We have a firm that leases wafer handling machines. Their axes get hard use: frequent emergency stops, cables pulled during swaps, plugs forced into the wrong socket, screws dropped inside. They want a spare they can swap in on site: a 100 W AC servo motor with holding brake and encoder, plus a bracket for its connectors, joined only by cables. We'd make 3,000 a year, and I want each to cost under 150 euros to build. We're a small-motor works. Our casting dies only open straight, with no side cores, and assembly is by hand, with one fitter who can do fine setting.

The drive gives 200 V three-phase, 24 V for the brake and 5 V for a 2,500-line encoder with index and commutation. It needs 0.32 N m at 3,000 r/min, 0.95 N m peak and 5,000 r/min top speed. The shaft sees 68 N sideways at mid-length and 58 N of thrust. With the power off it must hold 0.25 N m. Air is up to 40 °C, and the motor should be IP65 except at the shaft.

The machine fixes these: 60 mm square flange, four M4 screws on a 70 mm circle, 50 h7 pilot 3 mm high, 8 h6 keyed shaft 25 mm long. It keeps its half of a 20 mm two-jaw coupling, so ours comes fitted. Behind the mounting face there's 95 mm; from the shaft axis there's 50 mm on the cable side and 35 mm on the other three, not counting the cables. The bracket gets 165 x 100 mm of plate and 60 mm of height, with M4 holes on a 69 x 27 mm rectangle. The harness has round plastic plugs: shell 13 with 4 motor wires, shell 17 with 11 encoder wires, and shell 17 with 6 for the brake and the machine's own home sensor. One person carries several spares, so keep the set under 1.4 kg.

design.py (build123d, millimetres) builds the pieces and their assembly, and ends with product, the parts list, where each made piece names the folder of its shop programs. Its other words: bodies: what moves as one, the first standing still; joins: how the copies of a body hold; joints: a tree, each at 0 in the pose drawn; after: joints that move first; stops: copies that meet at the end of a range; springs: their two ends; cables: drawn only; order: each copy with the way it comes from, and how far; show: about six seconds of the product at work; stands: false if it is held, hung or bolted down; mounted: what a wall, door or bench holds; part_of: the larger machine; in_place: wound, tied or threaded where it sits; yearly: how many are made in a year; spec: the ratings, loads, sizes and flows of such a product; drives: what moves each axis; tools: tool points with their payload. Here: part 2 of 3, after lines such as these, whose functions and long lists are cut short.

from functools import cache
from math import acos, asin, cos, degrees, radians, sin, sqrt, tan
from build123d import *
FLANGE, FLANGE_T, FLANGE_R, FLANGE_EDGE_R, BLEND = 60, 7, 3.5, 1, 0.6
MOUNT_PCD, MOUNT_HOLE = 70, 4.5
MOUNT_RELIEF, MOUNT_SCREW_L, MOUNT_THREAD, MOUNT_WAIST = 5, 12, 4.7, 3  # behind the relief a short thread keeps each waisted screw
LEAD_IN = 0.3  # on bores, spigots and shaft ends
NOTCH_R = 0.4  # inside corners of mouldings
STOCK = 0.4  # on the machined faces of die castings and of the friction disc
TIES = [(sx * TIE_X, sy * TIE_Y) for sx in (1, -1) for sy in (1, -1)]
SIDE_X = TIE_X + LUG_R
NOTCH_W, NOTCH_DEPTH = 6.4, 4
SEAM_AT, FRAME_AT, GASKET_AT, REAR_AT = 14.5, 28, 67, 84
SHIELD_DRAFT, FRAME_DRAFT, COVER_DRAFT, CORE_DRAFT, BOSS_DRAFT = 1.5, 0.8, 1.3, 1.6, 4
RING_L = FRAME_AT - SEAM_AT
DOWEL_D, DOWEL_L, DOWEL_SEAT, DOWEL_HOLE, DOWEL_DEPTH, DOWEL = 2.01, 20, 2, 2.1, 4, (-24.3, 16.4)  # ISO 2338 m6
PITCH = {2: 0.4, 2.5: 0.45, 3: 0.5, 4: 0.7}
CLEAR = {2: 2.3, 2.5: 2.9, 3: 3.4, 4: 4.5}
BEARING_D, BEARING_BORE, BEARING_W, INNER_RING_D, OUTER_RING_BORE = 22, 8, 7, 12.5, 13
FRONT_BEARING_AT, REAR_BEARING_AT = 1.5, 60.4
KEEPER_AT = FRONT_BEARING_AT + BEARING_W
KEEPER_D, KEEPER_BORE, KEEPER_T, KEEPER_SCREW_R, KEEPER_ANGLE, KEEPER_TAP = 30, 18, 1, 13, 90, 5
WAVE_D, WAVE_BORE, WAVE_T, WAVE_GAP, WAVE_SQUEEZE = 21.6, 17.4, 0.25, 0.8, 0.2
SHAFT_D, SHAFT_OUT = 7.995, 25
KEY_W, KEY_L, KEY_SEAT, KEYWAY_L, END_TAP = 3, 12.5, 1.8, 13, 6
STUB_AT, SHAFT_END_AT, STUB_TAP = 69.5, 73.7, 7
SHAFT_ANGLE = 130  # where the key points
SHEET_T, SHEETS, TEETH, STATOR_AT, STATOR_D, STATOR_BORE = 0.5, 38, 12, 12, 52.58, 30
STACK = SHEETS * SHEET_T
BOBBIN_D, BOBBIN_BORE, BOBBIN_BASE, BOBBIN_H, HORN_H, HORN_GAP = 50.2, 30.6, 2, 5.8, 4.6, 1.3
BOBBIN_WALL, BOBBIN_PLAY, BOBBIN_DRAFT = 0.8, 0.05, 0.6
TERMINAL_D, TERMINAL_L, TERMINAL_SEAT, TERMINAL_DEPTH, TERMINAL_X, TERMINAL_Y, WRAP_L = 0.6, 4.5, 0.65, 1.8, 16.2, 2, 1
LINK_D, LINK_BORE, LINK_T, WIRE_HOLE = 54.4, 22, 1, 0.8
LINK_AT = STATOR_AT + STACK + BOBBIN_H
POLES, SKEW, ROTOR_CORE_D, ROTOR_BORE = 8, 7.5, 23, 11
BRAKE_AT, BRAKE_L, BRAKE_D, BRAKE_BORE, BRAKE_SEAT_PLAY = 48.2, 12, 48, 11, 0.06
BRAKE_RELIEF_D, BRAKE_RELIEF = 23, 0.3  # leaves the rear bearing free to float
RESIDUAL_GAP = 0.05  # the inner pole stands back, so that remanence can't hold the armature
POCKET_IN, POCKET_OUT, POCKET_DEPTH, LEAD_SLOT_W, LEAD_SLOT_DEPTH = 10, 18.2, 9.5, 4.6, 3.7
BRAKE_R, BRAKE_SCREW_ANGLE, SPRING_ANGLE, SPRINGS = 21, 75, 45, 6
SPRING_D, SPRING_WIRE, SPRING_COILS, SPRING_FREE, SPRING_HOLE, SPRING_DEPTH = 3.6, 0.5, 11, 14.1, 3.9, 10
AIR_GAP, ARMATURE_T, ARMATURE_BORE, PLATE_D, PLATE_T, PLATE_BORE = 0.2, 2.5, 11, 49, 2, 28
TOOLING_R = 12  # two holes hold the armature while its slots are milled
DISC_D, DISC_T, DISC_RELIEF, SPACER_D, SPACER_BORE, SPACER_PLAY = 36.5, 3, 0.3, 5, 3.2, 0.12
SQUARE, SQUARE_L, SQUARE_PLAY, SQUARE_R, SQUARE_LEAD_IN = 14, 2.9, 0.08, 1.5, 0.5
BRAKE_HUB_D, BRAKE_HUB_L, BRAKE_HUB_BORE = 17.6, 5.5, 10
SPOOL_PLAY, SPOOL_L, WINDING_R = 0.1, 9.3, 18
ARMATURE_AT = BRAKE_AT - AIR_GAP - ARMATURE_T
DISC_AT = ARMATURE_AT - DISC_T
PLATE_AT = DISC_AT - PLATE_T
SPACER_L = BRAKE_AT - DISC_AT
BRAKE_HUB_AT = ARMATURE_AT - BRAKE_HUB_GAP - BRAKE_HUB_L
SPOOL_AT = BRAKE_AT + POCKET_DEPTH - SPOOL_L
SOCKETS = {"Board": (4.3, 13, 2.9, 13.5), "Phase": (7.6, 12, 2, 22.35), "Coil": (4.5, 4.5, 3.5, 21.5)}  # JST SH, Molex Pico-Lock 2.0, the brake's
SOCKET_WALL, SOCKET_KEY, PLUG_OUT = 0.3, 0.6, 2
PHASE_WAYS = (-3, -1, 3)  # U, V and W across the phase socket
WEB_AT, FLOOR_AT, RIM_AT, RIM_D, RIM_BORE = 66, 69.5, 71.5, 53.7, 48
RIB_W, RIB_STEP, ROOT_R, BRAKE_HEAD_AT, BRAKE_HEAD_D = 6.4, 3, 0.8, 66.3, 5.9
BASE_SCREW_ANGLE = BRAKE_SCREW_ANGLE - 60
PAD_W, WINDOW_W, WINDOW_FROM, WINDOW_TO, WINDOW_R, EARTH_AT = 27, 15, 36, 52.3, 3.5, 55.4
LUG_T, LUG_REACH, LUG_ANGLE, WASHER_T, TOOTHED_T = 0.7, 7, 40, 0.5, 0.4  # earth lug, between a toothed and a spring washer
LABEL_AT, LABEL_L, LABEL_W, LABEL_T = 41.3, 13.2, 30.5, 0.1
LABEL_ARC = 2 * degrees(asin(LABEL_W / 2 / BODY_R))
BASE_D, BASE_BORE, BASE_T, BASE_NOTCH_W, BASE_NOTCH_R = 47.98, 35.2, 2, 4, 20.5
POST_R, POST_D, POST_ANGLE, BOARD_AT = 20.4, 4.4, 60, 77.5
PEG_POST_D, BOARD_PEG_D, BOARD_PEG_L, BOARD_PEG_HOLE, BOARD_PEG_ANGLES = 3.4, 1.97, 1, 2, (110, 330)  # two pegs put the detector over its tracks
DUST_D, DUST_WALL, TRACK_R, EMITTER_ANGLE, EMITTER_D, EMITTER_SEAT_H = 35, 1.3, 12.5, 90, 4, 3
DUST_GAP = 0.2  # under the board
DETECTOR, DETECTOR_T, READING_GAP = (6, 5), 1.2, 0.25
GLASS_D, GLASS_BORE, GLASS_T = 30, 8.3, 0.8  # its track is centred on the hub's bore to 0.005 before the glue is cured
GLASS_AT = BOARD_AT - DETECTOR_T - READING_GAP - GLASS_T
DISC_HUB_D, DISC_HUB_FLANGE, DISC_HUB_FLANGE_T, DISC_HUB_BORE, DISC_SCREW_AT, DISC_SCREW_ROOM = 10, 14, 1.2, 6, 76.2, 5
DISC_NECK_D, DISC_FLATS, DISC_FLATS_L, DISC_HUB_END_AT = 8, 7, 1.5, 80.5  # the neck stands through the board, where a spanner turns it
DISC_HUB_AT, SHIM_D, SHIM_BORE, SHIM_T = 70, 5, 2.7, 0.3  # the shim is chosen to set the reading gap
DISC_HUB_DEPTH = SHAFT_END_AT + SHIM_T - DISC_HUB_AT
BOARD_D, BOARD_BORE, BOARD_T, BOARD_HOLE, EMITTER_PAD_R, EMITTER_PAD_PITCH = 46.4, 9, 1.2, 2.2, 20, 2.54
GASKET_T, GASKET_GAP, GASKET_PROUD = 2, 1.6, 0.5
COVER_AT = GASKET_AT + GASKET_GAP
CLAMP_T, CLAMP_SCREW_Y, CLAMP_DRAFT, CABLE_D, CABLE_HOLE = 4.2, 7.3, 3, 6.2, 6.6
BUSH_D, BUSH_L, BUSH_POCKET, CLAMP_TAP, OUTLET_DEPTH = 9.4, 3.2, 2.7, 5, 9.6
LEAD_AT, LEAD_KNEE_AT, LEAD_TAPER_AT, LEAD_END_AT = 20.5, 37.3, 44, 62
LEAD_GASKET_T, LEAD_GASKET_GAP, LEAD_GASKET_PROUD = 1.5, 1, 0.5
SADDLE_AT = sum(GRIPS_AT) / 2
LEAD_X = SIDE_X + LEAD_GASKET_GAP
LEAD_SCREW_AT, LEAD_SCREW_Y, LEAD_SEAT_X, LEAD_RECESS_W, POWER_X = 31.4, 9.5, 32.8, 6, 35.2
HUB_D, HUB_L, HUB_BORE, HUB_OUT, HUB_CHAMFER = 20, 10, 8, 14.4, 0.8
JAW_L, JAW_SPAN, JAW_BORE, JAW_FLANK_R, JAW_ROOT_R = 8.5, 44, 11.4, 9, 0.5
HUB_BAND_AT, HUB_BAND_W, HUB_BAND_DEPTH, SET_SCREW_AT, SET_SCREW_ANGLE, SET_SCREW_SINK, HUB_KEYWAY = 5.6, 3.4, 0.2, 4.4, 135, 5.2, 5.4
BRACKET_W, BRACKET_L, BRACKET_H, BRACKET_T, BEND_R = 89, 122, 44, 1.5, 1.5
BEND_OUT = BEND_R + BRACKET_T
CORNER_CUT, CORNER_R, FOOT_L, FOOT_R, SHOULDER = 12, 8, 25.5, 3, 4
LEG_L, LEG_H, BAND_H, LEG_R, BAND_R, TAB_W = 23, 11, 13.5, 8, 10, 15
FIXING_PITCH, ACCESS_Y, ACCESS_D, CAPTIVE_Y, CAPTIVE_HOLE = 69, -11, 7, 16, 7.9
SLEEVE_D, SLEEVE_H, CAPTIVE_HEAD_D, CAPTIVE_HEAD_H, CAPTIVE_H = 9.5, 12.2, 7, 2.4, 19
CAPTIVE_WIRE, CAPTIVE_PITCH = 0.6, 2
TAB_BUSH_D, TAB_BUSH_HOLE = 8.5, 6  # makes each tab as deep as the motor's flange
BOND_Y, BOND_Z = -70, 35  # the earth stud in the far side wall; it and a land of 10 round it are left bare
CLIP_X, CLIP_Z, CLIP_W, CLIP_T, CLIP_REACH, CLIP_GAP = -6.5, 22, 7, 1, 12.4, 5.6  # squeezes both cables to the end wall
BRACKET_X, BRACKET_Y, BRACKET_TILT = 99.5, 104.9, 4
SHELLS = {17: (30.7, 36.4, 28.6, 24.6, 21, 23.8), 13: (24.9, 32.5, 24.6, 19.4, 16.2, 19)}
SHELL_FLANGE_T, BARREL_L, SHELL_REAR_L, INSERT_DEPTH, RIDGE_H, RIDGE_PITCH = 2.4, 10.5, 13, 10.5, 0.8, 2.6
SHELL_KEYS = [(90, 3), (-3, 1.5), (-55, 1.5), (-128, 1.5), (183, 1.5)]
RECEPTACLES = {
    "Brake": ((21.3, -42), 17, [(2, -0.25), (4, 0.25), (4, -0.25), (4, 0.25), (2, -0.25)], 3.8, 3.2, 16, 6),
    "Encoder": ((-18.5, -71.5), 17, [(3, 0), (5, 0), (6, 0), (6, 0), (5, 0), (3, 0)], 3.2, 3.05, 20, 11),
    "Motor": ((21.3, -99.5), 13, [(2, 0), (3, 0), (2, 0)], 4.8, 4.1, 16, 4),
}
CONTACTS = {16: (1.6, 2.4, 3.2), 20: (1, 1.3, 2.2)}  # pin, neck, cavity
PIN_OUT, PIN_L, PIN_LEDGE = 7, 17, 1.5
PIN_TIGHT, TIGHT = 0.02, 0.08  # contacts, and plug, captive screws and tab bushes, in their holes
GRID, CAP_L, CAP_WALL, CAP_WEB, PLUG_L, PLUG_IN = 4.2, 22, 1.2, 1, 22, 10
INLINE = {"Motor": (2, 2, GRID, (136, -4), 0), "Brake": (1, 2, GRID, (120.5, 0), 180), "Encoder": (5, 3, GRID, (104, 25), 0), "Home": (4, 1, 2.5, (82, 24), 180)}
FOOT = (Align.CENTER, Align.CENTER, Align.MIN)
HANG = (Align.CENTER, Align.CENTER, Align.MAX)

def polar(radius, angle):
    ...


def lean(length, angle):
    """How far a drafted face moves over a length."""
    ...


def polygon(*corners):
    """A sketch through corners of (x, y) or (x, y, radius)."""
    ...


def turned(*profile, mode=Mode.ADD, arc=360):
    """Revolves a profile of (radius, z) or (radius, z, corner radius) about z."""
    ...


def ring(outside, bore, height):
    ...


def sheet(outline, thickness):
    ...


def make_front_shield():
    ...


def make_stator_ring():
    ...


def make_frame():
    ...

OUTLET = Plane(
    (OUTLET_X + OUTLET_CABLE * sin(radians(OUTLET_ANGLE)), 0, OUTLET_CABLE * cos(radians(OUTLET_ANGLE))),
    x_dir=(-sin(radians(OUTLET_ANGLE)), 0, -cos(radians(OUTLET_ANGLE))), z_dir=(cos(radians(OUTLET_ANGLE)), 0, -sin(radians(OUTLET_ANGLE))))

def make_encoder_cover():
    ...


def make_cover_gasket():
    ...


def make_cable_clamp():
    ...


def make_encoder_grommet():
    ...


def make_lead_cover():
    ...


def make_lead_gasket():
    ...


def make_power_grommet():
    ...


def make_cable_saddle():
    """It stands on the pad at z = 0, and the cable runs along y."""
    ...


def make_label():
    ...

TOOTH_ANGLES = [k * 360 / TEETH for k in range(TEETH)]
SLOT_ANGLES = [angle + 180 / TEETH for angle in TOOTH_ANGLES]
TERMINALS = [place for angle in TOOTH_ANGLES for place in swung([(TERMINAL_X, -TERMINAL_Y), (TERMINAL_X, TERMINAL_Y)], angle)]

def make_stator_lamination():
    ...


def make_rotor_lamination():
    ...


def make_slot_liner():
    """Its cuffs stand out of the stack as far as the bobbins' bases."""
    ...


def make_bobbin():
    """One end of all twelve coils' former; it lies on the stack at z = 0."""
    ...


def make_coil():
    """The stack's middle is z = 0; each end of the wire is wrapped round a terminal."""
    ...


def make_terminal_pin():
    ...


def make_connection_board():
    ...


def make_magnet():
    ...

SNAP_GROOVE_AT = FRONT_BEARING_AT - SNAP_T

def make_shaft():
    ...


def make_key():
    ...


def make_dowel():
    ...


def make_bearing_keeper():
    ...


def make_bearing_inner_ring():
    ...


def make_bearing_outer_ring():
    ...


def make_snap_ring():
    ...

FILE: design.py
def make_wave_washer():
    swing = (WAVE_GAP + WAVE_SQUEEZE - WAVE_T) / 2
    rims = [Edge.make_spline([(*polar(d / 2, a), swing * (1 + cos(radians(3 * a)))) for a in range(0, 360, 10)], periodic=True) for d in (WAVE_BORE, WAVE_D)]
    with BuildPart() as washer:
        add(Solid.extrude(Face.make_surface_from_curves(*rims), (0, 0, WAVE_T)))
    return washer.part


# ---------------------------------------------------------------- brake


def make_brake_body():
    with BuildPart() as body:
        turned((BRAKE_BORE / 2, 0), (BRAKE_D / 2, 0), (BRAKE_D / 2, BRAKE_L - 2 * LEAD_IN), (BRAKE_D / 2 - 2 * LEAD_IN, BRAKE_L),
               (BRAKE_RELIEF_D / 2, BRAKE_L), (BRAKE_RELIEF_D / 2, BRAKE_L - BRAKE_RELIEF), (BRAKE_BORE / 2, BRAKE_L - BRAKE_RELIEF))
        turned((POCKET_IN, 0), (POCKET_OUT, 0), (POCKET_OUT, POCKET_DEPTH), (POCKET_IN, POCKET_DEPTH), mode=Mode.SUBTRACT)
        Cylinder(POCKET_OUT, RESIDUAL_GAP, align=FOOT, mode=Mode.SUBTRACT)
        with Locations((BRAKE_R, 0, 0)):
            Box(2 * (BRAKE_R - POCKET_OUT) + 2, LEAD_SLOT_W, LEAD_SLOT_DEPTH, align=FOOT, mode=Mode.SUBTRACT)
        with PolarLocations(BRAKE_R, SPRINGS, SPRING_ANGLE):
            Cylinder(SPRING_HOLE / 2, SPRING_DEPTH, align=FOOT, mode=Mode.SUBTRACT)
        with PolarLocations(BRAKE_R, 3, BRAKE_SCREW_ANGLE):
            Hole(3 / 2)
    return body.part


SPOOL_IN, SPOOL_OUT = POCKET_IN + SPOOL_PLAY, POCKET_OUT - SPOOL_PLAY
SPOOL_BARREL = SPOOL_IN + lean(SPOOL_L, BOBBIN_DRAFT) + BOBBIN_WALL
SPOOL_ROOT = BOBBIN_WALL + lean(SPOOL_OUT - SPOOL_BARREL, 2)


def make_brake_spool():
    with BuildPart() as spool:
        turned((SPOOL_IN, 0), (SPOOL_OUT, 0), (SPOOL_OUT, BOBBIN_WALL), (SPOOL_BARREL, SPOOL_ROOT, NOTCH_R), (SPOOL_BARREL, SPOOL_L - SPOOL_ROOT, NOTCH_R),
               (SPOOL_OUT, SPOOL_L - BOBBIN_WALL), (SPOOL_OUT, SPOOL_L), (SPOOL_IN + lean(SPOOL_L, BOBBIN_DRAFT), SPOOL_L))
    return spool.part


def make_brake_coil():
    length = SPOOL_L - 2 * SPOOL_ROOT
    with BuildPart() as coil:
        turned((SPOOL_BARREL, 0, NOTCH_R), (WINDING_R, 0), (WINDING_R, length), (SPOOL_BARREL, length, NOTCH_R))
    return coil.part


def make_brake_spring():
    return ring(SPRING_D, SPRING_D - 2 * SPRING_WIRE, SPRING_DEPTH + AIR_GAP)


def make_brake_spacer():
    return ring(SPACER_D, SPACER_BORE, SPACER_L)


def armature_outline(stock=0.0):
    with BuildSketch() as outline:
        Circle(BRAKE_D / 2)
        Circle(ARMATURE_BORE / 2, mode=Mode.SUBTRACT)
        with PolarLocations(TOOLING_R, 2):
            Circle(CLEAR[3] / 2, mode=Mode.SUBTRACT)
        with PolarLocations(BRAKE_R + SPACER_D / 2, 3, BRAKE_SCREW_ANGLE):
            SlotCenterToCenter(SPACER_D, SPACER_D + SPACER_PLAY - 2 * stock, mode=Mode.SUBTRACT)
    return outline.sketch


def plate_outline():
    with BuildSketch() as outline:
        Circle(PLATE_D / 2)
        Circle(PLATE_BORE / 2, mode=Mode.SUBTRACT)
        with PolarLocations(BRAKE_R, 3, BRAKE_SCREW_ANGLE):
            Circle(SPACER_BORE / 2, mode=Mode.SUBTRACT)
    return outline.sketch


def make_armature():
    return sheet(armature_outline(), ARMATURE_T)


def make_brake_plate():
    return sheet(plate_outline(), PLATE_T)


@cache
def brake_disc_blank():
    """As it is pressed, with stock on both faces and in the square."""
    rim, relief, height = DISC_D / 2, PLATE_BORE / 2, DISC_T + 2 * STOCK
    with BuildPart() as blank:
        turned((0, -STOCK), (rim, -STOCK), (rim - lean(height, 1), DISC_T + STOCK), (relief + STOCK, DISC_T + STOCK), (relief - DISC_RELIEF, DISC_T - DISC_RELIEF), (0, DISC_T - DISC_RELIEF))
        with BuildSketch(Plane.XY.offset(-STOCK)):
            RectangleRounded(SQUARE - 2 * STOCK, SQUARE - 2 * STOCK, SQUARE_R)
        extrude(amount=height, taper=-1, mode=Mode.SUBTRACT)
    return blank.part


def make_brake_disc():
    side = SQUARE + SQUARE_PLAY
    with BuildPart() as disc:
        add(brake_disc_blank())
        Cylinder(DISC_D, DISC_T, align=FOOT, mode=Mode.INTERSECT)
        with BuildSketch():
            RectangleRounded(side, side, SQUARE_R)
        extrude(amount=DISC_T, mode=Mode.SUBTRACT)
        chamfer(disc.faces().sort_by(Axis.Z)[0].inner_wires()[0].edges(), LEAD_IN)
    return disc.part


def make_brake_hub():
    bore, rim, flat, lead = BRAKE_HUB_BORE / 2, BRAKE_HUB_D / 2, SQUARE / 2, SQUARE_LEAD_IN
    with BuildPart() as hub:
        turned((bore + LEAD_IN, 0), (rim, 0), (rim, BRAKE_HUB_L - lead), (rim - lead, BRAKE_HUB_L), (bore, BRAKE_HUB_L), (bore, LEAD_IN))
        step = Plane.XZ * polygon((flat, BRAKE_HUB_L - SQUARE_L), (SQUARE, BRAKE_HUB_L - SQUARE_L), (SQUARE, BRAKE_HUB_L), (flat - lead, BRAKE_HUB_L), (flat, BRAKE_HUB_L - lead))
        with PolarLocations(0, 4):
            add(extrude(step, rim, both=True, mode=Mode.PRIVATE), mode=Mode.SUBTRACT)
    return hub.part


# ---------------------------------------------------------------- encoder


POST_H = BOARD_AT - FLOOR_AT
BOARD_PEGS = [polar(POST_R, angle) for angle in BOARD_PEG_ANGLES]


@cache
def encoder_base_casting():
    rim, bore, height = BASE_D / 2 + STOCK, BASE_BORE / 2, BASE_T + STOCK
    with BuildPart() as base:
        turned((bore, -STOCK), (rim + lean(height, BOSS_DRAFT), -STOCK), (rim, BASE_T), (bore + lean(height, BOSS_DRAFT), BASE_T))
        with PolarLocations(POST_R, 3, POST_ANGLE):
            Cone(POST_D / 2 + lean(POST_H, SHIELD_DRAFT), POST_D / 2, POST_H + STOCK, align=FOOT)
        with Locations(*BOARD_PEGS):
            Cone(PEG_POST_D / 2 + lean(POST_H, SHIELD_DRAFT), PEG_POST_D / 2, POST_H + BOARD_PEG_L, align=FOOT)
        # notches for the emitter's leads and for the dust ring's key
        with BuildSketch(Plane.XY.offset(-STOCK)):
            RectangleRounded(2 * BASE_NOTCH_R, BASE_NOTCH_W, 1, rotation=EMITTER_ANGLE)
        extrude(amount=height, taper=-BOSS_DRAFT, mode=Mode.SUBTRACT)
    return base.part


def make_encoder_base():
    rim, peg = BASE_D / 2, BOARD_PEG_D / 2
    with BuildPart() as board_peg:
        turned((0, 0), (peg, 0), (peg, BOARD_PEG_L - LEAD_IN), (peg - LEAD_IN, BOARD_PEG_L), (0, BOARD_PEG_L))
    with BuildPart() as base:
        add(encoder_base_casting())
        turned((0, 0), (rim - LEAD_IN, 0), (rim, LEAD_IN), (rim, POST_H), (0, POST_H), mode=Mode.INTERSECT)
        with Locations(*[(*place, POST_H) for place in BOARD_PEGS]):
            add(board_peg.part)
        with PolarLocations(POST_R, 3, POST_ANGLE):
            Hole(2 / 2)
        with PolarLocations(BRAKE_R, 3, BASE_SCREW_ANGLE):
            Hole(CLEAR[2.5] / 2)
    return base.part


def make_dust_ring():
    """Its emitter seat lies on +x."""
    height, outer, inner = BOARD_AT - DUST_GAP - FLOOR_AT, DUST_D / 2, DUST_D / 2 - DUST_WALL
    draft, seat = lean(height - BASE_T, 1), EMITTER_D + 2 * DUST_WALL
    with BuildPart() as dust:
        turned((inner, 0), (outer, 0), (outer, BASE_T), (outer - draft, height), (inner + draft, height), (inner, BASE_T))
        with BuildSketch(Plane.XY.offset(BASE_T)):
            with Locations((TRACK_R, 0)):
                Circle(seat / 2)
                Rectangle(inner + DUST_WALL / 2 - TRACK_R, BASE_NOTCH_W, align=(Align.MIN, Align.CENTER))
        extrude(amount=EMITTER_SEAT_H, taper=1)
        with Locations((TRACK_R, 0)):
            Hole(EMITTER_D / 2)
        with Locations((-outer - 0.5, 0, 0)):
            Box(2 * DUST_WALL, BASE_NOTCH_W - 0.2, BASE_T, align=FOOT)
        with Locations((outer, 0, 0)):
            Box(4 * DUST_WALL, BASE_NOTCH_W, BASE_T * 0.8, align=FOOT, mode=Mode.SUBTRACT)
    return dust.part


def make_emitter():
    with BuildPart() as emitter:
        turned((0, -0.3), (EMITTER_D / 2 + 0.4, -0.3), (EMITTER_D / 2 + 0.4, 0), (EMITTER_D / 2, 0), (EMITTER_D / 2, EMITTER_SEAT_H - 0.1, 1.5), (0, EMITTER_SEAT_H - 0.1))
        with GridLocations(0, EMITTER_PAD_PITCH, 1, 2):
            Cylinder(0.25, BASE_T * 0.7, align=HANG)
    return emitter.part


def make_disc_hub():
    glass, seat, end, floor = GLASS_AT - DISC_HUB_AT, DISC_SCREW_AT - DISC_HUB_AT, DISC_HUB_END_AT - DISC_HUB_AT, DISC_HUB_DEPTH
    neck, room = DISC_NECK_D / 2, DISC_SCREW_ROOM / 2
    with BuildPart() as hub:
        turned((DISC_HUB_BORE / 2 + LEAD_IN, 0), (DISC_HUB_D / 2, 0), (DISC_HUB_D / 2, glass - DISC_HUB_FLANGE_T), (DISC_HUB_FLANGE / 2, glass - DISC_HUB_FLANGE_T),
               (DISC_HUB_FLANGE / 2, glass), (neck, glass), (neck, end - LEAD_IN), (neck - LEAD_IN, end), (room, end), (room, seat), (CLEAR[2.5] / 2, seat),
               (CLEAR[2.5] / 2, floor), (DISC_HUB_BORE / 2, floor), (DISC_HUB_BORE / 2, LEAD_IN))
        with Locations((0, 0, end)), PolarLocations(DISC_FLATS, 2):
            Box(DISC_FLATS, DISC_NECK_D, DISC_FLATS_L, align=HANG, mode=Mode.SUBTRACT)
    return hub.part


def make_shim():
    return ring(SHIM_D, SHIM_BORE, SHIM_T)


def make_code_disc():
    return ring(GLASS_D, GLASS_BORE, GLASS_T)


def make_encoder_board():
    with BuildPart() as board:
        add(ring(BOARD_D, BOARD_BORE, BOARD_T))
        with PolarLocations(POST_R, 3, POST_ANGLE):
            Hole(BOARD_HOLE / 2)
        with Locations(*BOARD_PEGS):
            Hole(BOARD_PEG_HOLE / 2)
        with PolarLocations(EMITTER_PAD_R, 1, EMITTER_ANGLE), GridLocations(0, EMITTER_PAD_PITCH, 1, 2):
            Hole(WIRE_HOLE / 2)
    return board.part


def make_detector():
    with BuildPart() as detector:
        Box(DETECTOR[1], DETECTOR[0], DETECTOR_T, align=HANG)
    return detector.part


def socket_room(name, tight=0.0):
    """The section of a socket's room, on Plane.YZ; a key fills one of its corners."""
    half, top = (SOCKETS[name][1] + tight) / 2 - SOCKET_WALL, SOCKETS[name][2] - SOCKET_WALL
    return Plane.YZ * polygon((-half, SOCKET_WALL), (half, SOCKET_WALL), (half, top - SOCKET_KEY), (half - SOCKET_KEY, top), (-half, top))


def make_socket(name):
    """It stands on z = 0 with its mouth toward +x."""
    length, width, height, _ = SOCKETS[name]
    with BuildPart() as socket:
        Box(length, width, height, align=FOOT)
        extrude(Pos(2 * SOCKET_WALL - length / 2, 0) * socket_room(name), length, dir=(1, 0, 0), mode=Mode.SUBTRACT)
    return socket.part


def make_plug(name):
    length, width, height, _ = SOCKETS[name]
    with BuildPart() as plug:
        extrude(Pos(2 * SOCKET_WALL - length / 2, 0) * socket_room(name, TIGHT), length - 2 * SOCKET_WALL + PLUG_OUT, dir=(1, 0, 0))
        with Locations((length / 2 + PLUG_OUT * 0.75, 0, SOCKET_WALL)):
            Box(PLUG_OUT / 2, width + 1, height - 2 * SOCKET_WALL, align=FOOT)
    return plug.part


# ---------------------------------------------------------------- coupling hub and bracket


def jaw_flank():
    """The ends of a jaw's flank, inner and outer, beside the gap that faces +x."""
    return polar(JAW_BORE / 2, 90 - JAW_SPAN / 2), polar(HUB_D / 2, 90 - JAW_SPAN / 2)


def make_coupling_hub():
    rim, bore, top = HUB_D / 2, HUB_BORE / 2, HUB_L + JAW_L
    x, y, _ = RadiusArc(*jaw_flank(), JAW_FLANK_R).arc_center
    with BuildPart() as hollow:
        turned((0, 0), (JAW_FLANK_R, 0, JAW_ROOT_R), (JAW_FLANK_R, JAW_L), (0, JAW_L))
    with BuildPart() as hub:
        turned((bore + LEAD_IN, 0), (rim - HUB_CHAMFER, 0), (rim, HUB_CHAMFER), (rim, HUB_BAND_AT), (rim - HUB_BAND_DEPTH, HUB_BAND_AT),
               (rim - HUB_BAND_DEPTH, HUB_BAND_AT + HUB_BAND_W), (rim, HUB_BAND_AT + HUB_BAND_W), (rim, top - HUB_CHAMFER), (rim - HUB_CHAMFER, top),
               (JAW_BORE / 2, top), (JAW_BORE / 2, HUB_L), (bore, HUB_L), (bore, LEAD_IN))
        # four hollow flanks leave the two jaws
        with Locations((0, 0, HUB_L)), GridLocations(2 * x, 2 * y, 2, 2):
            add(hollow.part, mode=Mode.SUBTRACT)
        Box(HUB_KEYWAY, KEY_W, top, align=(Align.MIN, Align.CENTER, Align.MIN), mode=Mode.SUBTRACT)
        for angle in (SET_SCREW_ANGLE, -SET_SCREW_ANGLE):
            with Locations(Plane((0, 0, SET_SCREW_AT), z_dir=(*polar(1, angle), 0))):
                Cylinder(4 / 2, HUB_D, align=FOOT, mode=Mode.SUBTRACT)
                with Locations((0, 0, rim)):
                    Cone(0, SET_SCREW_SINK / 2, SET_SCREW_SINK / 2, align=HANG, mode=Mode.SUBTRACT)
    return hub.part


FACE_HALF = BRACKET_W / 2 - BEND_OUT
WALL_END = CORNER_CUT - BRACKET_L


def stud_places():
    return [(x + sx * SHELLS[shell][2] / 2, y + sy * SHELLS[shell][2] / 2) for (x, y), shell, *_ in RECEPTACLES.values() for sx in (-1, 1) for sy in (-1, 1)]


def face_corners():
    """The flat of the connector face, counter-clockwise."""
    end, corner = BRACKET_W / 2 - CORNER_CUT, WALL_END - BEND_OUT
    return [(FACE_HALF, -BEND_OUT), (-FACE_HALF, -BEND_OUT), (-FACE_HALF, corner), (-end, -BRACKET_L, CORNER_R), (end, -BRACKET_L, CORNER_R), (FACE_HALF, corner)]


def cut_out_corners():
    """The edge of a side wall's cut-out as (y, z), from the leg's foot to the end of the band."""
    band = BRACKET_H - BAND_H
    return [(-LEG_L, 0), (-LEG_L, LEG_H, LEG_R), (-LEG_L - (band - LEG_H), band, BAND_R), (WALL_END, band)]


def make_bracket():
    half, top, under = BRACKET_W / 2, BRACKET_H, BRACKET_H - BRACKET_T
    with BuildPart() as side:
        extrude(Plane.XZ.offset(BEND_OUT) * polygon(
            (half - TAB_W, 0), (half, 0, BEND_OUT), (half, top, BEND_OUT), (FACE_HALF, top), (FACE_HALF, under), (half - BRACKET_T, under, BEND_R),
            (half - BRACKET_T, BRACKET_T, BEND_R), (half - TAB_W, BRACKET_T)), -WALL_END)
        extrude(Plane.YZ * polygon(*cut_out_corners(), (WALL_END, top - BEND_OUT), (-BRACKET_L, top - BEND_OUT), (-BRACKET_L, 0)), BRACKET_W, mode=Mode.SUBTRACT)
        # the cut corner runs on round the bend
        loft([Pos(FACE_HALF, WALL_END - BEND_OUT * (1 - angle / 90), top - BEND_OUT) * Rot(0, angle, 0) * Plane.YZ.location * polygon(
            (0, BEND_R / 2), (0, 2 * BEND_OUT), (-2 * BEND_OUT, 2 * BEND_OUT), (-2 * BEND_OUT, BEND_R / 2)) for angle in range(0, 91, 15)], mode=Mode.SUBTRACT)
    with BuildPart() as bracket:
        extrude(Pos(0, 0, under) * polygon(*face_corners()), BRACKET_T)
        add([side.part, mirror(side.part, Plane.YZ, mode=Mode.PRIVATE)])
        # end wall and foot; the wall is as narrow as the face down to its shoulders
        extrude(Plane.YZ * polygon(
            (FOOT_L, 0), (FOOT_L, BRACKET_T), (0, BRACKET_T, BEND_R), (0, top - SHOULDER), (-BRACKET_T, top - SHOULDER), (-BRACKET_T, 0, BEND_OUT)), half, both=True)
        extrude(Plane.YZ * polygon(
            (0, top - SHOULDER), (0, top, BEND_OUT), (-BEND_OUT - 1, top), (-BEND_OUT - 1, under), (-BRACKET_T, under, BEND_R), (-BRACKET_T, top - SHOULDER)), FACE_HALF, both=True)
        fillet(bracket.edges().filter_by(Axis.Z).group_by(Axis.Y)[-1], FOOT_R)
        with GridLocations(FIXING_PITCH, 0, 2, 1):
            with Locations((0, CAPTIVE_Y)):
                Hole(CAPTIVE_HOLE / 2)
            with Locations((0, ACCESS_Y)):
                Hole(TAB_BUSH_HOLE / 2)  # in the tabs
            with Locations((0, ACCESS_Y, top)):
                Hole(ACCESS_D / 2, BRACKET_T)
        for place, shell, *_ in RECEPTACLES.values():
            with Locations((*place, top)):
                Hole(SHELLS[shell][0] / 2, BRACKET_T)
        with Locations(*[(*place, top) for place in stud_places()], Plane.YZ.offset(half) * Pos(BOND_Y, BOND_Z), Plane.XZ.offset(BRACKET_T) * Pos(CLIP_X, CLIP_Z)):
            Hole(3 / 2, BRACKET_T)
    return bracket.part


def make_tab_bush():
    """The tab's upper face is z = 0; the thread is at the top."""
    spigot, top, relief = (TAB_BUSH_HOLE + TIGHT) / 2, FLANGE_T - BRACKET_T, MOUNT_RELIEF - BRACKET_T
    with BuildPart() as bush:
        turned((MOUNT_HOLE / 2, -BRACKET_T), (spigot, -BRACKET_T), (spigot, 0), (TAB_BUSH_D / 2, 0), (TAB_BUSH_D / 2, top), (4 / 2, top), (4 / 2, relief), (MOUNT_HOLE / 2, relief))
    return bush.part


# ---------------------------------------------------------------- bought parts


def cavities(name):
    rows, pitch, row_pitch = RECEPTACLES[name][2:5]
    return [((k - (count - 1) / 2 + shift) * pitch, ((len(rows) - 1) / 2 - row) * row_pitch) for row, (count, shift) in enumerate(rows) for k in range(count)]


INSERT_Z = BARREL_L - INSERT_DEPTH
SHELL_REAR_Z = -SHELL_FLANGE_T - SHELL_REAR_L


def make_receptacle(name):
    """The front of its flange is z = 0."""
    _, shell, _, _, _, contact, _ = RECEPTACLES[name]
    flange, studs, barrel, bore, rear = SHELLS[shell][1:]
    _, neck, cavity = CONTACTS[contact]
    ridges = [p for z in (BARREL_L - RIDGE_PITCH * k for k in (3, 2, 1)) for p in (
        (barrel / 2, z + 0.4), (barrel / 2 + RIDGE_H, z + 0.7), (barrel / 2 + RIDGE_H, z + 1.7), (barrel / 2, z + 2.2))]
    with BuildPart() as receptacle:
        with BuildSketch():
            RectangleRounded(flange, flange, (flange - studs) / 2)
            with GridLocations(studs, studs, 2, 2):
                Circle(CLEAR[3] / 2, mode=Mode.SUBTRACT)
        extrude(amount=-SHELL_FLANGE_T)
        turned((0, SHELL_REAR_Z), (rear / 2, SHELL_REAR_Z), (rear / 2, 0), (barrel / 2, 0), *ridges, (barrel / 2, BARREL_L), (bore / 2, BARREL_L), (bore / 2, INSERT_Z), (0, INSERT_Z))
        for angle, width in SHELL_KEYS:
            with PolarLocations(bore / 2, 1, angle), Locations((0, 0, INSERT_Z)):
                Box(2, width, INSERT_DEPTH, align=FOOT, mode=Mode.SUBTRACT)
        with Locations(*cavities(name)):
            Hole(neck / 2)
            with Locations((0, 0, INSERT_Z - 2 * PIN_LEDGE)):
                Cylinder(cavity / 2, SHELL_REAR_L + SHELL_FLANGE_T, align=HANG, mode=Mode.SUBTRACT)
            if contact == 16:
                with Locations((0, 0, INSERT_Z)):
                    Cylinder(cavity / 2, PIN_LEDGE, align=HANG, mode=Mode.SUBTRACT)
    return receptacle.part


def make_pin(contact):
    """A crimp contact; the insert's face is z = 0."""
    pin, neck, cavity = (d / 2 for d in CONTACTS[contact])
    neck += PIN_TIGHT / 2
    with BuildPart() as part:
        turned((0, PIN_OUT - PIN_L), (neck, PIN_OUT - PIN_L), (neck, -3 * PIN_LEDGE), (cavity - 0.05, -3 * PIN_LEDGE), (cavity - 0.05, -2 * PIN_LEDGE),
               (neck, -2 * PIN_LEDGE), (neck, -PIN_LEDGE), (pin, -PIN_LEDGE / 2), (pin, PIN_OUT, pin * 0.8), (0, PIN_OUT))
    return part.part


def cross_recess(top, size):
    with Locations((0, 0, top)):
        for angle in (0, 90):
            Box(size, size / 4, size / 2.6, rotation=(0, 0, angle), align=HANG, mode=Mode.SUBTRACT)


def hex_socket(top, across, depth):
    with BuildSketch(Plane.XY.offset(top)) as socket:
        RegularPolygon(across / 2, 6, major_radius=False)
    extrude(socket.sketch, -depth, mode=Mode.SUBTRACT)


def shank(size, length):
    tip = 0.12 * size
    return [(0, -length), (size / 2 - tip, -length), (size / 2, tip - length), (size / 2, 0)]


def make_cap_screw(size, length):
    head, key = {2.5: (4.5, 2), 3: (5.5, 2.5)}[size]
    with BuildPart() as screw:
        turned(*shank(size, length), (head / 2, 0), (head / 2, size, size / 10), (0, size))
        hex_socket(size, key, size * 0.55)
    return screw.part


def make_pan_screw(size, length):
    head, height = {2: (4, 1.6), 2.5: (5, 2.1), 3: (5.6, 2.4)}[size]
    with BuildPart() as screw:
        turned(*shank(size, length), (head / 2, 0), (head / 2, height, height * 0.55), (0, height))
        cross_recess(height, size)
    return screw.part


def make_button_screw(size, length):
    head, height, key = {2.5: (4.7, 1.4, 1.5), 3: (5.7, 1.65, 2)}[size]
    with BuildPart() as screw:
        turned(*shank(size, length), (head / 2, 0), (head / 2, height * 0.3), (head * 0.33, height, height), (0, height))
        hex_socket(height, key, height * 0.7)
    return screw.part


def make_set_screw(size, length):
    with BuildPart() as screw:
        turned(*shank(size, length), (0, 0))
        hex_socket(0, size / 2, size / 2)
    return screw.part


def make_stud(size, length):
    with BuildPart() as stud:
        turned(*[(r, -z) for r, z in shank(size, length)], (0, 0))
    return stud.part


def make_nut(locking=True):
    with BuildPart() as nut:
        with BuildSketch():
            RegularPolygon(5.5 / 2, 6, major_radius=False)
            Circle(3 / 2, mode=Mode.SUBTRACT)
        extrude(amount=2.4)
        if locking:
            turned((3 / 2, 2.4), (5.2 / 2, 2.4), (5.2 / 2, 4, 0.5), (3 / 2, 4))
    return nut.part


def make_spring_washer():
    return ring(7, 3.2, WASHER_T)


def make_toothed_washer():
    with BuildPart() as washer:
        add(ring(6, 3.2, TOOTHED_T))
        with PolarLocations(6 / 2, 6):
            Box(1.4, 1.2, TOOTHED_T, align=FOOT, mode=Mode.SUBTRACT)
    return washer.part

def make_earth_lug():
    with BuildPart() as lug:
        with BuildSketch():
            Circle(2.8)
            Rectangle(2.6, LUG_REACH, align=(Align.CENTER, Align.MAX))
            Circle(1.6, mode=Mode.SUBTRACT)
        extrude(amount=LUG_T)
        with Locations((0, -LUG_REACH, 1.3)):
            Cylinder(1.2, 3, rotation=(-90, 0, 0), align=FOOT)
    return lug.part


def make_cable_clip():
    """Its tabs lie on z = 0 round the stud, and the cables run along x."""
    with BuildPart() as clip:
        with BuildSketch(Plane.YZ):
            with Locations((-CLIP_REACH, CLIP_T + CLIP_GAP / 2)):
                SlotCenterToCenter(CABLE_D, CLIP_GAP + 2 * CLIP_T)
            with Locations((CLIP_W / 2, 0)):
                Rectangle(CLIP_REACH + CLIP_W / 2, 2 * CLIP_T, align=(Align.MAX, Align.MIN))
            with Locations((-CLIP_REACH, CLIP_T + CLIP_GAP / 2)):
                SlotCenterToCenter(CABLE_D, CLIP_GAP, mode=Mode.SUBTRACT)
        extrude(amount=CLIP_W / 2, both=True)
        Hole(CLEAR[3] / 2)
    return clip.part


def make_captive_screw():
    """A sleeve with its screw, drawn back by its spring; the foot's upper face is z = 0."""
    under, mouth, tip, knurl = CAPTIVE_H - CAPTIVE_HEAD_H, CAPTIVE_HEAD_D / 2 + 0.2, 0.3 - BRACKET_T, (CAPTIVE_HOLE + TIGHT) / 2
    with BuildPart() as screw:
        turned((0, tip), (4 / 2, tip), (4 / 2, -BRACKET_T), (knurl, -BRACKET_T), (knurl, 0), (SLEEVE_D / 2, 0), (SLEEVE_D / 2, SLEEVE_H, LEAD_IN),
               (mouth, SLEEVE_H), (mouth, SLEEVE_H - CAPTIVE_HEAD_H), (4 / 2, SLEEVE_H - CAPTIVE_HEAD_H), (4 / 2, under), (CAPTIVE_HEAD_D / 2, under),
               (CAPTIVE_HEAD_D / 2, CAPTIVE_H, 0.5), (0, CAPTIVE_H))
        with Locations((0, 0, under - CAPTIVE_WIRE), (0, 0, under - CAPTIVE_WIRE - CAPTIVE_PITCH)):
            Torus((4 + CAPTIVE_WIRE / 2) / 2, CAPTIVE_WIRE / 2)
        cross_recess(CAPTIVE_H, 4.2)
    return screw.part


def make_mounting_screw():
    """A cap screw M4, waisted between its head and its thread."""
    waist, thread_end = MOUNT_WAIST / 2, MOUNT_THREAD - MOUNT_SCREW_L
    with BuildPart() as screw:
        turned(*shank(4, MOUNT_SCREW_L)[:3], (4 / 2, thread_end), (waist, thread_end), (waist, 0), (7 / 2, 0), (7 / 2, 4, 0.4), (0, 4))
        hex_socket(4, 3, 2.2)
    return screw.part


def cap_size(name):
    columns, rows, pitch = INLINE[name][:3]
    return columns * pitch + 2 * CAP_WALL + 1, rows * GRID + 2 * CAP_WALL + 1


def ways(name):
    """The wire entries of an inline connector as (x, z)."""
    columns, rows, pitch = INLINE[name][:3]
    return [((c - (columns - 1) / 2) * pitch, cap_size(name)[1] / 2 + ((rows - 1) / 2 - r) * GRID) for r in range(rows) for c in range(columns)]


def inline_nose(name):
    """The part of a plug that enters its cap, slotted for the webs."""
    (columns, _, pitch), (width, height) = INLINE[name][:3], cap_size(name)
    with BuildPart() as nose:
        with Locations((0, 0, CAP_WALL)):
            Box(width - 2 * CAP_WALL, PLUG_IN, height - 2 * CAP_WALL, align=(Align.CENTER, Align.MAX, Align.MIN))
        for column in range(1, columns):
            with Locations(((column - columns / 2) * pitch, 0)):
                Box(CAP_WEB, PLUG_IN, height, align=(Align.CENTER, Align.MAX, Align.MIN), mode=Mode.SUBTRACT)
    return nose.part


def make_inline_cap(name):
    """It lies on z = 0 with its mouth at y = 0, facing +y."""
    width, height = cap_size(name)
    with BuildPart() as cap:
        Box(width, CAP_L, height, align=(Align.CENTER, Align.MAX, Align.MIN))
        add(inline_nose(name), mode=Mode.SUBTRACT)
        with Locations((0, -3, height)):
            Box(3, 2, 1, align=FOOT)
        with Locations(*[Plane.XZ.offset(CAP_L) * Pos(*way) for way in ways(name)]):
            Box(INLINE[name][2] - 1, GRID - 1, 4, align=HANG, mode=Mode.SUBTRACT)
    return cap.part


def make_inline_plug(name):
    width, height = cap_size(name)
    with BuildPart() as plug:
        with Locations((0, 0, CAP_WALL)):
            Box(width - 2 * CAP_WALL, PLUG_L - PLUG_IN, height - 2 * CAP_WALL, align=(Align.CENTER, Align.MIN, Align.MIN))
        add(inline_nose(name))
        # the latch, which also keys it
        extrude(Plane.YZ * polygon((-5.5, height), (-4, height), (-4, height + 1.1), (3, height + 1.1), (3, height - CAP_WALL), (4.2, height - CAP_WALL),
                                   (4.2, height + 1.1), (9, height + 1.6), (9, height + 2.4), (-6.5, height + 2)), 1.5, both=True)
        with Locations(*[Plane.XZ.offset(PLUG_IN - PLUG_L) * Pos(*way) for way in ways(name)]):
            Box(INLINE[name][2] - 1, GRID - 1, 4, align=FOOT, mode=Mode.SUBTRACT)
    return plug.part


# ---------------------------------------------------------------- places

MOTOR = Location((0, 0, FLANGE / 2), (90, 0, 0))
BRACKET = Location((BRACKET_X, BRACKET_Y, 0), (-BRACKET_TILT, 0, 0)) * Pos(0, -FOOT_L, 0)
FLIP = Rot(180, 0, 0)


def at(depth, angle=0, radius=0):
    """A place in the motor."""
    return MOTOR * Rot(0, 0, angle) * Pos(radius, 0, depth)


def on_pad(depth, x, y=0):
    """A place on the cable side, with z standing up from the pad and y toward the rear."""
    return MOTOR * Plane((x, y, depth), x_dir=(0, 1, 0), z_dir=(1, 0, 0)).location


def in_face(name, z=0, place=(0, 0)):
    """A place in a receptacle."""
    return BRACKET * Pos(*RECEPTACLES[name][0], BRACKET_H - BRACKET_T + z) * Pos(*place)


def pins(name):
    return cavities(name)[:RECEPTACLES[name][6]]


def on_floor(name):
    return Location((*INLINE[name][3], 0), (0, 0, INLINE[name][4]))


def thirds(start):
    return [start + 120 * k for k in range(3)]


MAGNET_PLACES = [(STATOR_AT + row * STACK / 2, SHAFT_ANGLE + row * SKEW + k * 360 / POLES) for row in range(2) for k in range(POLES)]
SPRING_ANGLES = [SPRING_ANGLE + k * 360 / SPRINGS for k in range(SPRINGS)]
MOUNT_SCREW_AT = MOUNT_RELIEF + PITCH[4] + MOUNT_SCREW_L - MOUNT_THREAD  # for carriage, one turn back into the short thread
HUB = at(-HUB_OUT, SHAFT_ANGLE) * FLIP
SET_SCREWS = [HUB * Rot(0, 0, angle) * Pos(SHAFT_D / 2 + 6, 0, SET_SCREW_AT) * Rot(0, 90, 0) for angle in (SET_SCREW_ANGLE, -SET_SCREW_ANGLE)]
CLAMP = at(COVER_AT) * OUTLET.location
EARTHS = [on_pad(EARTH_AT, SIDE_X) * Rot(0, 0, LUG_ANGLE), BRACKET * Pos(BRACKET_W / 2 - BRACKET_T, BOND_Y, BOND_Z) * Rot(0, -90, 0)]
EARTH_LUG, BOND_LUG = (place * Pos(0, 0, TOOTHED_T) for place in EARTHS)
CLIP = BRACKET * Pos(CLIP_X, -BRACKET_T, CLIP_Z) * Rot(90, 0, 0)
SOCKET_PLACES = {name: at(depth, 0, SOCKETS[name][3]) for name, depth in (
    ("Board", BOARD_AT + BOARD_T), ("Phase", LINK_AT + LINK_T), ("Coil", BRAKE_AT + LEAD_SLOT_DEPTH - SOCKETS["Coil"][2]))}


# ---------------------------------------------------------------- cables


def point(place, x=0, y=0, z=0):
    return (place * Pos(x, y, z)).position


def way(place, x=0, y=0, z=0):
    return point(place, x, y, z) - place.position


def cable(d, colour, *corners, held=(0, 0), looped=0):
    """A cable along straight runs between corners, bent as gently as the runs allow, or to three diameters at the last looped ones; it goes on straight where its ends are held."""
    points = [Vector(p) for p in corners]
    runs = [b - a for a, b in zip(points, points[1:])]
    turns = [0] + [tan(radians(a.get_angle(b)) / 2) for a, b in zip(runs, runs[1:])] + [0]
    through = [(points[0], runs[0])]
    for k in range(1, len(runs)):
        radius = 0.98 * min(runs[k - 1].length / (turns[k - 1] + turns[k]), runs[k].length / (turns[k] + turns[k + 1]))
        if k >= len(runs) - looped:
            radius = 3 * d
        into, out, reach = runs[k - 1].normalized(), runs[k].normalized(), radius * turns[k]
        middle = points[k] + (out - into).normalized() * radius * (sqrt(1 + turns[k] ** 2) - 1)
        through += [(points[k] - into * reach, into), (middle, into + out), (points[k] + out * reach, out)]
    through.append((points[-1], runs[-1]))
    kept = [p for p, following in zip(through[1:], through[2:]) if (p[0] - following[0]).length > d / 2 and (p[0] - points[0]).length > d / 2]
    start, end = ([(p + along.normalized() * length, along)] if length else [] for (p, along), length in ((through[0], -held[0]), (through[-1], held[1])))
    return {"d": d, "finish": f"{colour} plastic", "through": [["frame", p, along.normalized()] for p, along in [*start, through[0], *kept, through[-1], *end]]}


CORE_D, SIGNAL_D, JACKET_AT = 1.1, 0.6, 35
LOOP_X = 70.5  # both cables pass between the screws of the bracket's tabs
POWER_END, ENCODER_END = Vector(129.5, 27, 7), Vector(115.5, 50, 8.5)  # where the jackets end under the bracket
POWER_COLOURS = ["red", "white", "black", "green", "yellow", "yellow"]
SIGNAL_COLOURS = ["red", "pink", "green", "blue", "yellow", "orange", "light blue", "purple", "white", "black", "grey"]
HOME_COLOURS = ["brown", "blue", "black", "green"]


def in_clip(x, side):
    """A point at x on the line of the clip's upper or lower cable."""
    return point(CLIP, x - CLIP.position.X, side * CABLE_D / 2 - CLIP_REACH, CLIP_T + CLIP_GAP / 2)


def at_plug(name, y, out=0):
    """Where a core leaves a plug inside the motor, or a point further out."""
    length, _, height, _ = SOCKETS[name]
    return point(SOCKET_PLACES[name], length / 2 + PLUG_OUT + out, y, height / 2)


def motor_wiring():
    jackets = [
        cable(CABLE_D, "black", point(MOTOR, POWER_X, 0, LEAD_AT + 2), point(MOTOR, POWER_X, 0, 14.5), (64, 4.5, 24), in_clip(LOOP_X, 1), in_clip(POWER_END.X, 1), POWER_END,
              held=(JACKET_AT - LEAD_AT - 2, 0), looped=2),
        cable(CABLE_D, "black", point(CLAMP, z=-4), point(CLAMP, z=16), (75, -34, 24), (LOOP_X, 6, 7.5), in_clip(LOOP_X, -1), in_clip(ENCODER_END.X, -1), ENCODER_END, looped=2)]
    ends = []
    for name, x, lanes in (("Phase", POWER_X - 1.5, zip((-1.5, 0, 1.5), PHASE_WAYS)), ("Coil", POWER_X + 1, zip((-0.7, 0.7), (-1, 1)))):
        ends += [[point(MOTOR, x, lane, JACKET_AT), at_plug(name, y, x - at_plug(name, y).X), at_plug(name, y)] for lane, y in lanes]
    ends.insert(3, [point(MOTOR, POWER_X, 2, JACKET_AT), point(MOTOR, POWER_X, 2, JACKET_AT + 5), point(EARTH_LUG, 0, -LUG_REACH - 3, 1.3), point(EARTH_LUG, 0, -LUG_REACH, 1.3)])
    power = [cable(CORE_D, colour, *run) for colour, run in zip(POWER_COLOURS, ends)]
    length, _, height, radius = SOCKETS["Coil"]
    tails = [cable(SIGNAL_D, "yellow", *[point(SOCKET_PLACES["Coil"], x, y, height / 2) for x in (WINDING_R - radius, -length / 2)]) for y in (-1, 1)]
    signals = []
    for k, colour in enumerate(SIGNAL_COLOURS):
        y = k - 5
        u, v = (1.2 if k % 2 else -0.2), y * 0.42
        signals.append(cable(SIGNAL_D, colour, point(CLAMP, u, v, -4), point(CLAMP, u, v, -OUTLET_DEPTH), at_plug("Board", y, 2), at_plug("Board", y)))
    lamp = at(FLOOR_AT + 0.8, EMITTER_ANGLE)
    emitter = [cable(0.4, colour, point(lamp, DUST_D / 2, y), point(lamp, EMITTER_PAD_R, y), point(lamp, EMITTER_PAD_R, y, BOARD_AT - FLOOR_AT - 0.8), held=(DUST_D / 2 - TRACK_R, 0))
               for colour, y in (("red", EMITTER_PAD_PITCH / 2), ("black", -EMITTER_PAD_PITCH / 2))]
    return jackets + power + tails + signals + emitter


def bracket_wiring():
    wires, back = [], SHELL_REAR_Z - INSERT_Z
    # from the jackets to the plugs
    for name, end, colours, d in (("Motor", POWER_END, POWER_COLOURS[:4], CORE_D), ("Encoder", ENCODER_END, SIGNAL_COLOURS, SIGNAL_D)):
        for (x, z), colour in zip(ways(name), colours):
            entry = point(on_floor(name), x, PLUG_L - PLUG_IN, z)
            start = end + Vector(x, 0, z - cap_size(name)[1] / 2) * (0.5 if name == "Motor" else 0.22)
            wires.append(cable(d, colour, start, start - (0, 3, 0), entry + (0, 3, 0), entry))
    for k, (x, z) in enumerate(ways("Brake")):
        entry, start = point(on_floor("Brake"), x, PLUG_L - PLUG_IN, z), POWER_END + (-2, 0, 0.7 - 1.4 * k)
        lane = entry.X + 8.5
        wires.append(cable(CORE_D, "yellow", start, (lane, 10, z), (lane, entry.Y - 5, z), (entry.X, entry.Y - 5, z), entry))
    # from the caps to the pins
    for name, receptacle, first, colours, d in (("Motor", "Motor", 0, POWER_COLOURS[:4], CORE_D), ("Encoder", "Encoder", 0, SIGNAL_COLOURS, SIGNAL_D),
                                                ("Brake", "Brake", 0, POWER_COLOURS[4:], CORE_D), ("Home", "Brake", 2, HOME_COLOURS, CORE_D)):
        top = cap_size(name)[1]
        for (x, z), pin, colour in zip(ways(name), pins(receptacle)[first:], colours):
            turn, tail = -CAP_L - 4.5 - (top - z) / 3, in_face(receptacle, INSERT_Z, pin)
            wires.append(cable(d, colour, point(on_floor(name), x, -CAP_L + 4, z), point(on_floor(name), x, turn, z), point(on_floor(name), x, turn, z + 13),
                               point(tail, z=back - 7), point(tail, z=back), held=(0, PIN_OUT - PIN_L - back)))
    # from the earth pin to the bracket
    tail = in_face("Motor", INSERT_Z, pins("Motor")[3])
    wires.append(cable(CORE_D, "green", point(BOND_LUG, 0, -LUG_REACH - 3, 1.3), point(BOND_LUG, 0, -LUG_REACH - 9, 1.3), point(tail, 16, 0, back - 4), point(tail, 0, 0, back - 4),
                       point(tail, z=back), held=(3, PIN_OUT - PIN_L - back)))
    return wires


if __name__ == "__main__":
    stator_sheet, rotor_sheet, liner, terminal = make_stator_lamination(), make_rotor_lamination(), make_slot_liner(), make_terminal_pin()
    bobbin, coil, magnet, label = make_bobbin(), make_coil(), make_magnet(), make_label()
    inner_ring, outer_ring = make_bearing_inner_ring(), make_bearing_outer_ring()
    spring, spacer, toothed_washer, spring_washer = make_brake_spring(), make_brake_spacer(), make_toothed_washer(), make_spring_washer()
    tie_screw, brake_screw, plate_screw, cover_screw = make_cap_screw(3, 30), make_cap_screw(3, 12), make_button_screw(3, 12), make_button_screw(2.5, 25)
    small_screw, short_screw, outlet_screw, set_screw = make_pan_screw(2, 5), make_pan_screw(2.5, 6), make_pan_screw(2.5, 8), make_set_screw(4, 6)
    stud, nut, lug, captive = make_stud(3, 10), make_nut(), make_earth_lug(), make_captive_screw()
    mounting_screw, tab_bush = make_mounting_screw(), make_tab_bush()
    power_pin, signal_pin = make_pin(16), make_pin(20)
    assembly = Compound(children=[
        at(0) * make_front_shield(),  # Front shield-1
        at(SEAM_AT) * make_stator_ring(),  # Stator ring-1
        at(FRAME_AT) * make_frame(),  # Frame-1
        at(SEAM_AT + (RING_L - DOWEL_L) / 2) * Pos(*DOWEL) * make_dowel(),  # Dowel-1
        at(GASKET_AT - (GASKET_T - GASKET_GAP) / 2) * make_cover_gasket(),  # Cover gasket-1
        at(COVER_AT) * make_encoder_cover(),  # Encoder cover-1
        *[at(NOTCH_DEPTH) * Pos(*tie) * FLIP * tie_screw for tie in TIES],  # Tie screw
        *[at(REAR_AT) * Pos(*tie) * cover_screw for tie in TIES],  # Cover screw
        CLAMP * Pos(0, 0, (BUSH_POCKET - BUSH_L) / 2) * make_encoder_grommet(),  # Encoder grommet-1
        CLAMP * make_cable_clamp(),  # Cable clamp-1
        *[CLAMP * Pos(0, side * CLAMP_SCREW_Y, CLAMP_T) * outlet_screw for side in (1, -1)],  # Outlet screw
        on_pad(LEAD_AT, SIDE_X - (LEAD_GASKET_T - LEAD_GASKET_GAP) / 2) * make_lead_gasket(),  # Lead gasket-1
        on_pad(LEAD_AT, LEAD_X) * Rot(0, 0, 180) * Rot(90, 0, 0) * make_power_grommet(),  # Power grommet-1
        on_pad(LEAD_AT, LEAD_X) * make_lead_cover(),  # Lead cover-1
        on_pad(SADDLE_AT, SIDE_X) * make_cable_saddle(),  # Cable saddle-1
        *[on_pad(LEAD_SCREW_AT, LEAD_SEAT_X, side * LEAD_SCREW_Y) * short_screw for side in (1, -1)],  # Pad screw
        *[place * toothed_washer for place in EARTHS],  # Toothed washer
        *[place * lug for place in (EARTH_LUG, BOND_LUG)],  # Earth lug
        *[place * Pos(0, 0, LUG_T) * spring_washer for place in (EARTH_LUG, BOND_LUG)],  # Spring washer
        EARTH_LUG * Pos(0, 0, LUG_T + WASHER_T) * make_pan_screw(3, 6),  # Earth screw-1
        *[at(LABEL_AT, angle - LABEL_ARC / 2) * label for angle in (90, 270)],  # Label
        *[at(STATOR_AT + k * SHEET_T) * stator_sheet for k in range(SHEETS)],  # Stator lamination
        *[at(STATOR_AT - BOBBIN_BASE, angle) * liner for angle in SLOT_ANGLES],  # Slot liner
        *[place * bobbin for place in (at(STATOR_AT) * FLIP, at(STATOR_AT + STACK))],  # Bobbin
        *[at(STATOR_AT + STACK + HORN_H - TERMINAL_DEPTH) * Pos(*place) * terminal for place in TERMINALS],  # Terminal pin
        *[at(STATOR_AT + STACK / 2, angle) * coil for angle in TOOTH_ANGLES],  # Stator coil
        at(LINK_AT) * make_connection_board(),  # Connection board-1
        SOCKET_PLACES["Phase"] * make_socket("Phase"),  # Phase socket-1
        SOCKET_PLACES["Phase"] * make_plug("Phase"),  # Phase plug-1
        at(0, SHAFT_ANGLE) * make_shaft(),  # Shaft-1
        *[at(STATOR_AT + k * SHEET_T) * rotor_sheet for k in range(SHEETS)],  # Rotor lamination
        *[at(*place) * magnet for place in MAGNET_PLACES],  # Magnet
        *[at(depth) * inner_ring for depth in (FRONT_BEARING_AT, REAR_BEARING_AT)],  # Bearing inner ring
        *[at(depth) * outer_ring for depth in (FRONT_BEARING_AT, REAR_BEARING_AT)],  # Bearing outer ring
        at(KEEPER_AT) * make_bearing_keeper(),  # Bearing keeper-1
        *[at(KEEPER_AT + KEEPER_T, angle, KEEPER_SCREW_R) * small_screw for angle in thirds(KEEPER_ANGLE)],  # Small screw
        at(SNAP_GROOVE_AT) * make_snap_ring(),  # Snap ring-1
        at(REAR_BEARING_AT + BEARING_W - WAVE_SQUEEZE / 2) * make_wave_washer(),  # Wave washer-1
        at(BRAKE_AT) * make_brake_body(),  # Brake body-1
        at(SPOOL_AT) * make_brake_spool(),  # Brake spool-1
        at(SPOOL_AT + SPOOL_ROOT) * make_brake_coil(),  # Brake coil-1
        SOCKET_PLACES["Coil"] * make_socket("Coil"),  # Coil socket-1
        SOCKET_PLACES["Coil"] * make_plug("Coil"),  # Coil plug-1
        *[at(BRAKE_AT - AIR_GAP, angle, BRAKE_R) * spring for angle in SPRING_ANGLES],  # Brake spring
        *[at(BRAKE_AT - SPACER_L, angle, BRAKE_R) * spacer for angle in thirds(BRAKE_SCREW_ANGLE)],  # Brake spacer
        at(ARMATURE_AT) * make_armature(),  # Armature-1
        at(DISC_AT, SHAFT_ANGLE) * make_brake_disc(),  # Brake disc-1
        at(BRAKE_HUB_AT, SHAFT_ANGLE) * make_brake_hub(),  # Brake hub-1
        at(PLATE_AT) * make_brake_plate(),  # Brake plate-1
        *[at(PLATE_AT, angle, BRAKE_R) * FLIP * plate_screw for angle in thirds(BRAKE_SCREW_ANGLE)],  # Plate screw
        *[at(BRAKE_HEAD_AT, angle, BRAKE_R) * brake_screw for angle in thirds(BRAKE_SCREW_ANGLE)],  # Brake screw
        at(FLOOR_AT) * make_encoder_base(),  # Encoder base-1
        *[at(FLOOR_AT + BASE_T, angle, BRAKE_R) * short_screw for angle in thirds(BASE_SCREW_ANGLE)],  # Base screw
        at(FLOOR_AT, EMITTER_ANGLE) * make_dust_ring(),  # Dust ring-1
        at(FLOOR_AT + BASE_T, EMITTER_ANGLE, TRACK_R) * make_emitter(),  # Emitter-1
        at(SHAFT_END_AT) * make_shim(),  # Shim-1
        at(DISC_HUB_AT) * make_disc_hub(),  # Disc hub-1
        at(GLASS_AT) * make_code_disc(),  # Code disc-1
        at(DISC_SCREW_AT) * make_cap_screw(2.5, 8),  # Disc screw-1
        at(BOARD_AT) * make_encoder_board(),  # Encoder board-1
        at(BOARD_AT, EMITTER_ANGLE, TRACK_R) * make_detector(),  # Detector-1
        SOCKET_PLACES["Board"] * make_socket("Board"),  # Board socket-1
        SOCKET_PLACES["Board"] * make_plug("Board"),  # Board plug-1
        *[at(BOARD_AT + BOARD_T, angle, POST_R) * small_screw for angle in thirds(POST_ANGLE)],  # Small screw
        at(KEYWAY_L - SHAFT_OUT - KEY_L / 2, SHAFT_ANGLE, SHAFT_D / 2 - KEY_SEAT) * make_key(),  # Key-1
        HUB * make_coupling_hub(),  # Coupling hub-1
        *[place * set_screw for place in SET_SCREWS],  # Set screw
        *[at(MOUNT_SCREW_AT, 45 + 90 * k, MOUNT_PCD / 2) * mounting_screw for k in range(4)],  # Mounting screw
        BRACKET * make_bracket(),  # Bracket-1
        *[BRACKET * Pos(side * FIXING_PITCH / 2, CAPTIVE_Y, BRACKET_T) * captive for side in (-1, 1)],  # Captive screw
        *[BRACKET * Pos(side * FIXING_PITCH / 2, ACCESS_Y, BRACKET_T) * tab_bush for side in (-1, 1)],  # Tab bush
        *[BRACKET * Pos(side * FIXING_PITCH / 2, ACCESS_Y, MOUNT_SCREW_AT) * mounting_screw for side in (-1, 1)],  # Mounting screw
        *[BRACKET * Pos(*place, BRACKET_H) * FLIP * stud for place in stud_places()],  # Stud
        CLIP * Pos(0, 0, -BRACKET_T) * stud,  # Stud-13
        EARTHS[1] * Pos(0, 0, -BRACKET_T) * stud,  # Earth stud-1
        CLIP * make_cable_clip(),  # Cable clip-1
        *[BRACKET * Pos(*place, BRACKET_H - BRACKET_T - SHELL_FLANGE_T) * FLIP * nut for place in stud_places()],  # Nut
        BOND_LUG * Pos(0, 0, LUG_T + WASHER_T) * make_nut(locking=False),  # Earth nut-1
        CLIP * Pos(0, 0, 2 * CLIP_T) * nut,  # Nut-13
        in_face("Brake") * make_receptacle("Brake"),  # Brake receptacle-1
        in_face("Encoder") * make_receptacle("Encoder"),  # Encoder receptacle-1
        in_face("Motor") * make_receptacle("Motor"),  # Motor receptacle-1
        *[in_face(name, INSERT_Z, place) * power_pin for name in ("Brake", "Motor") for place in pins(name)],  # Power pin
        *[in_face("Encoder", INSERT_Z, place) * signal_pin for place in pins("Encoder")],  # Signal pin
        on_floor("Motor") * make_inline_cap("Motor"),  # Motor cap-1
        on_floor("Motor") * make_inline_plug("Motor"),  # Motor plug-1
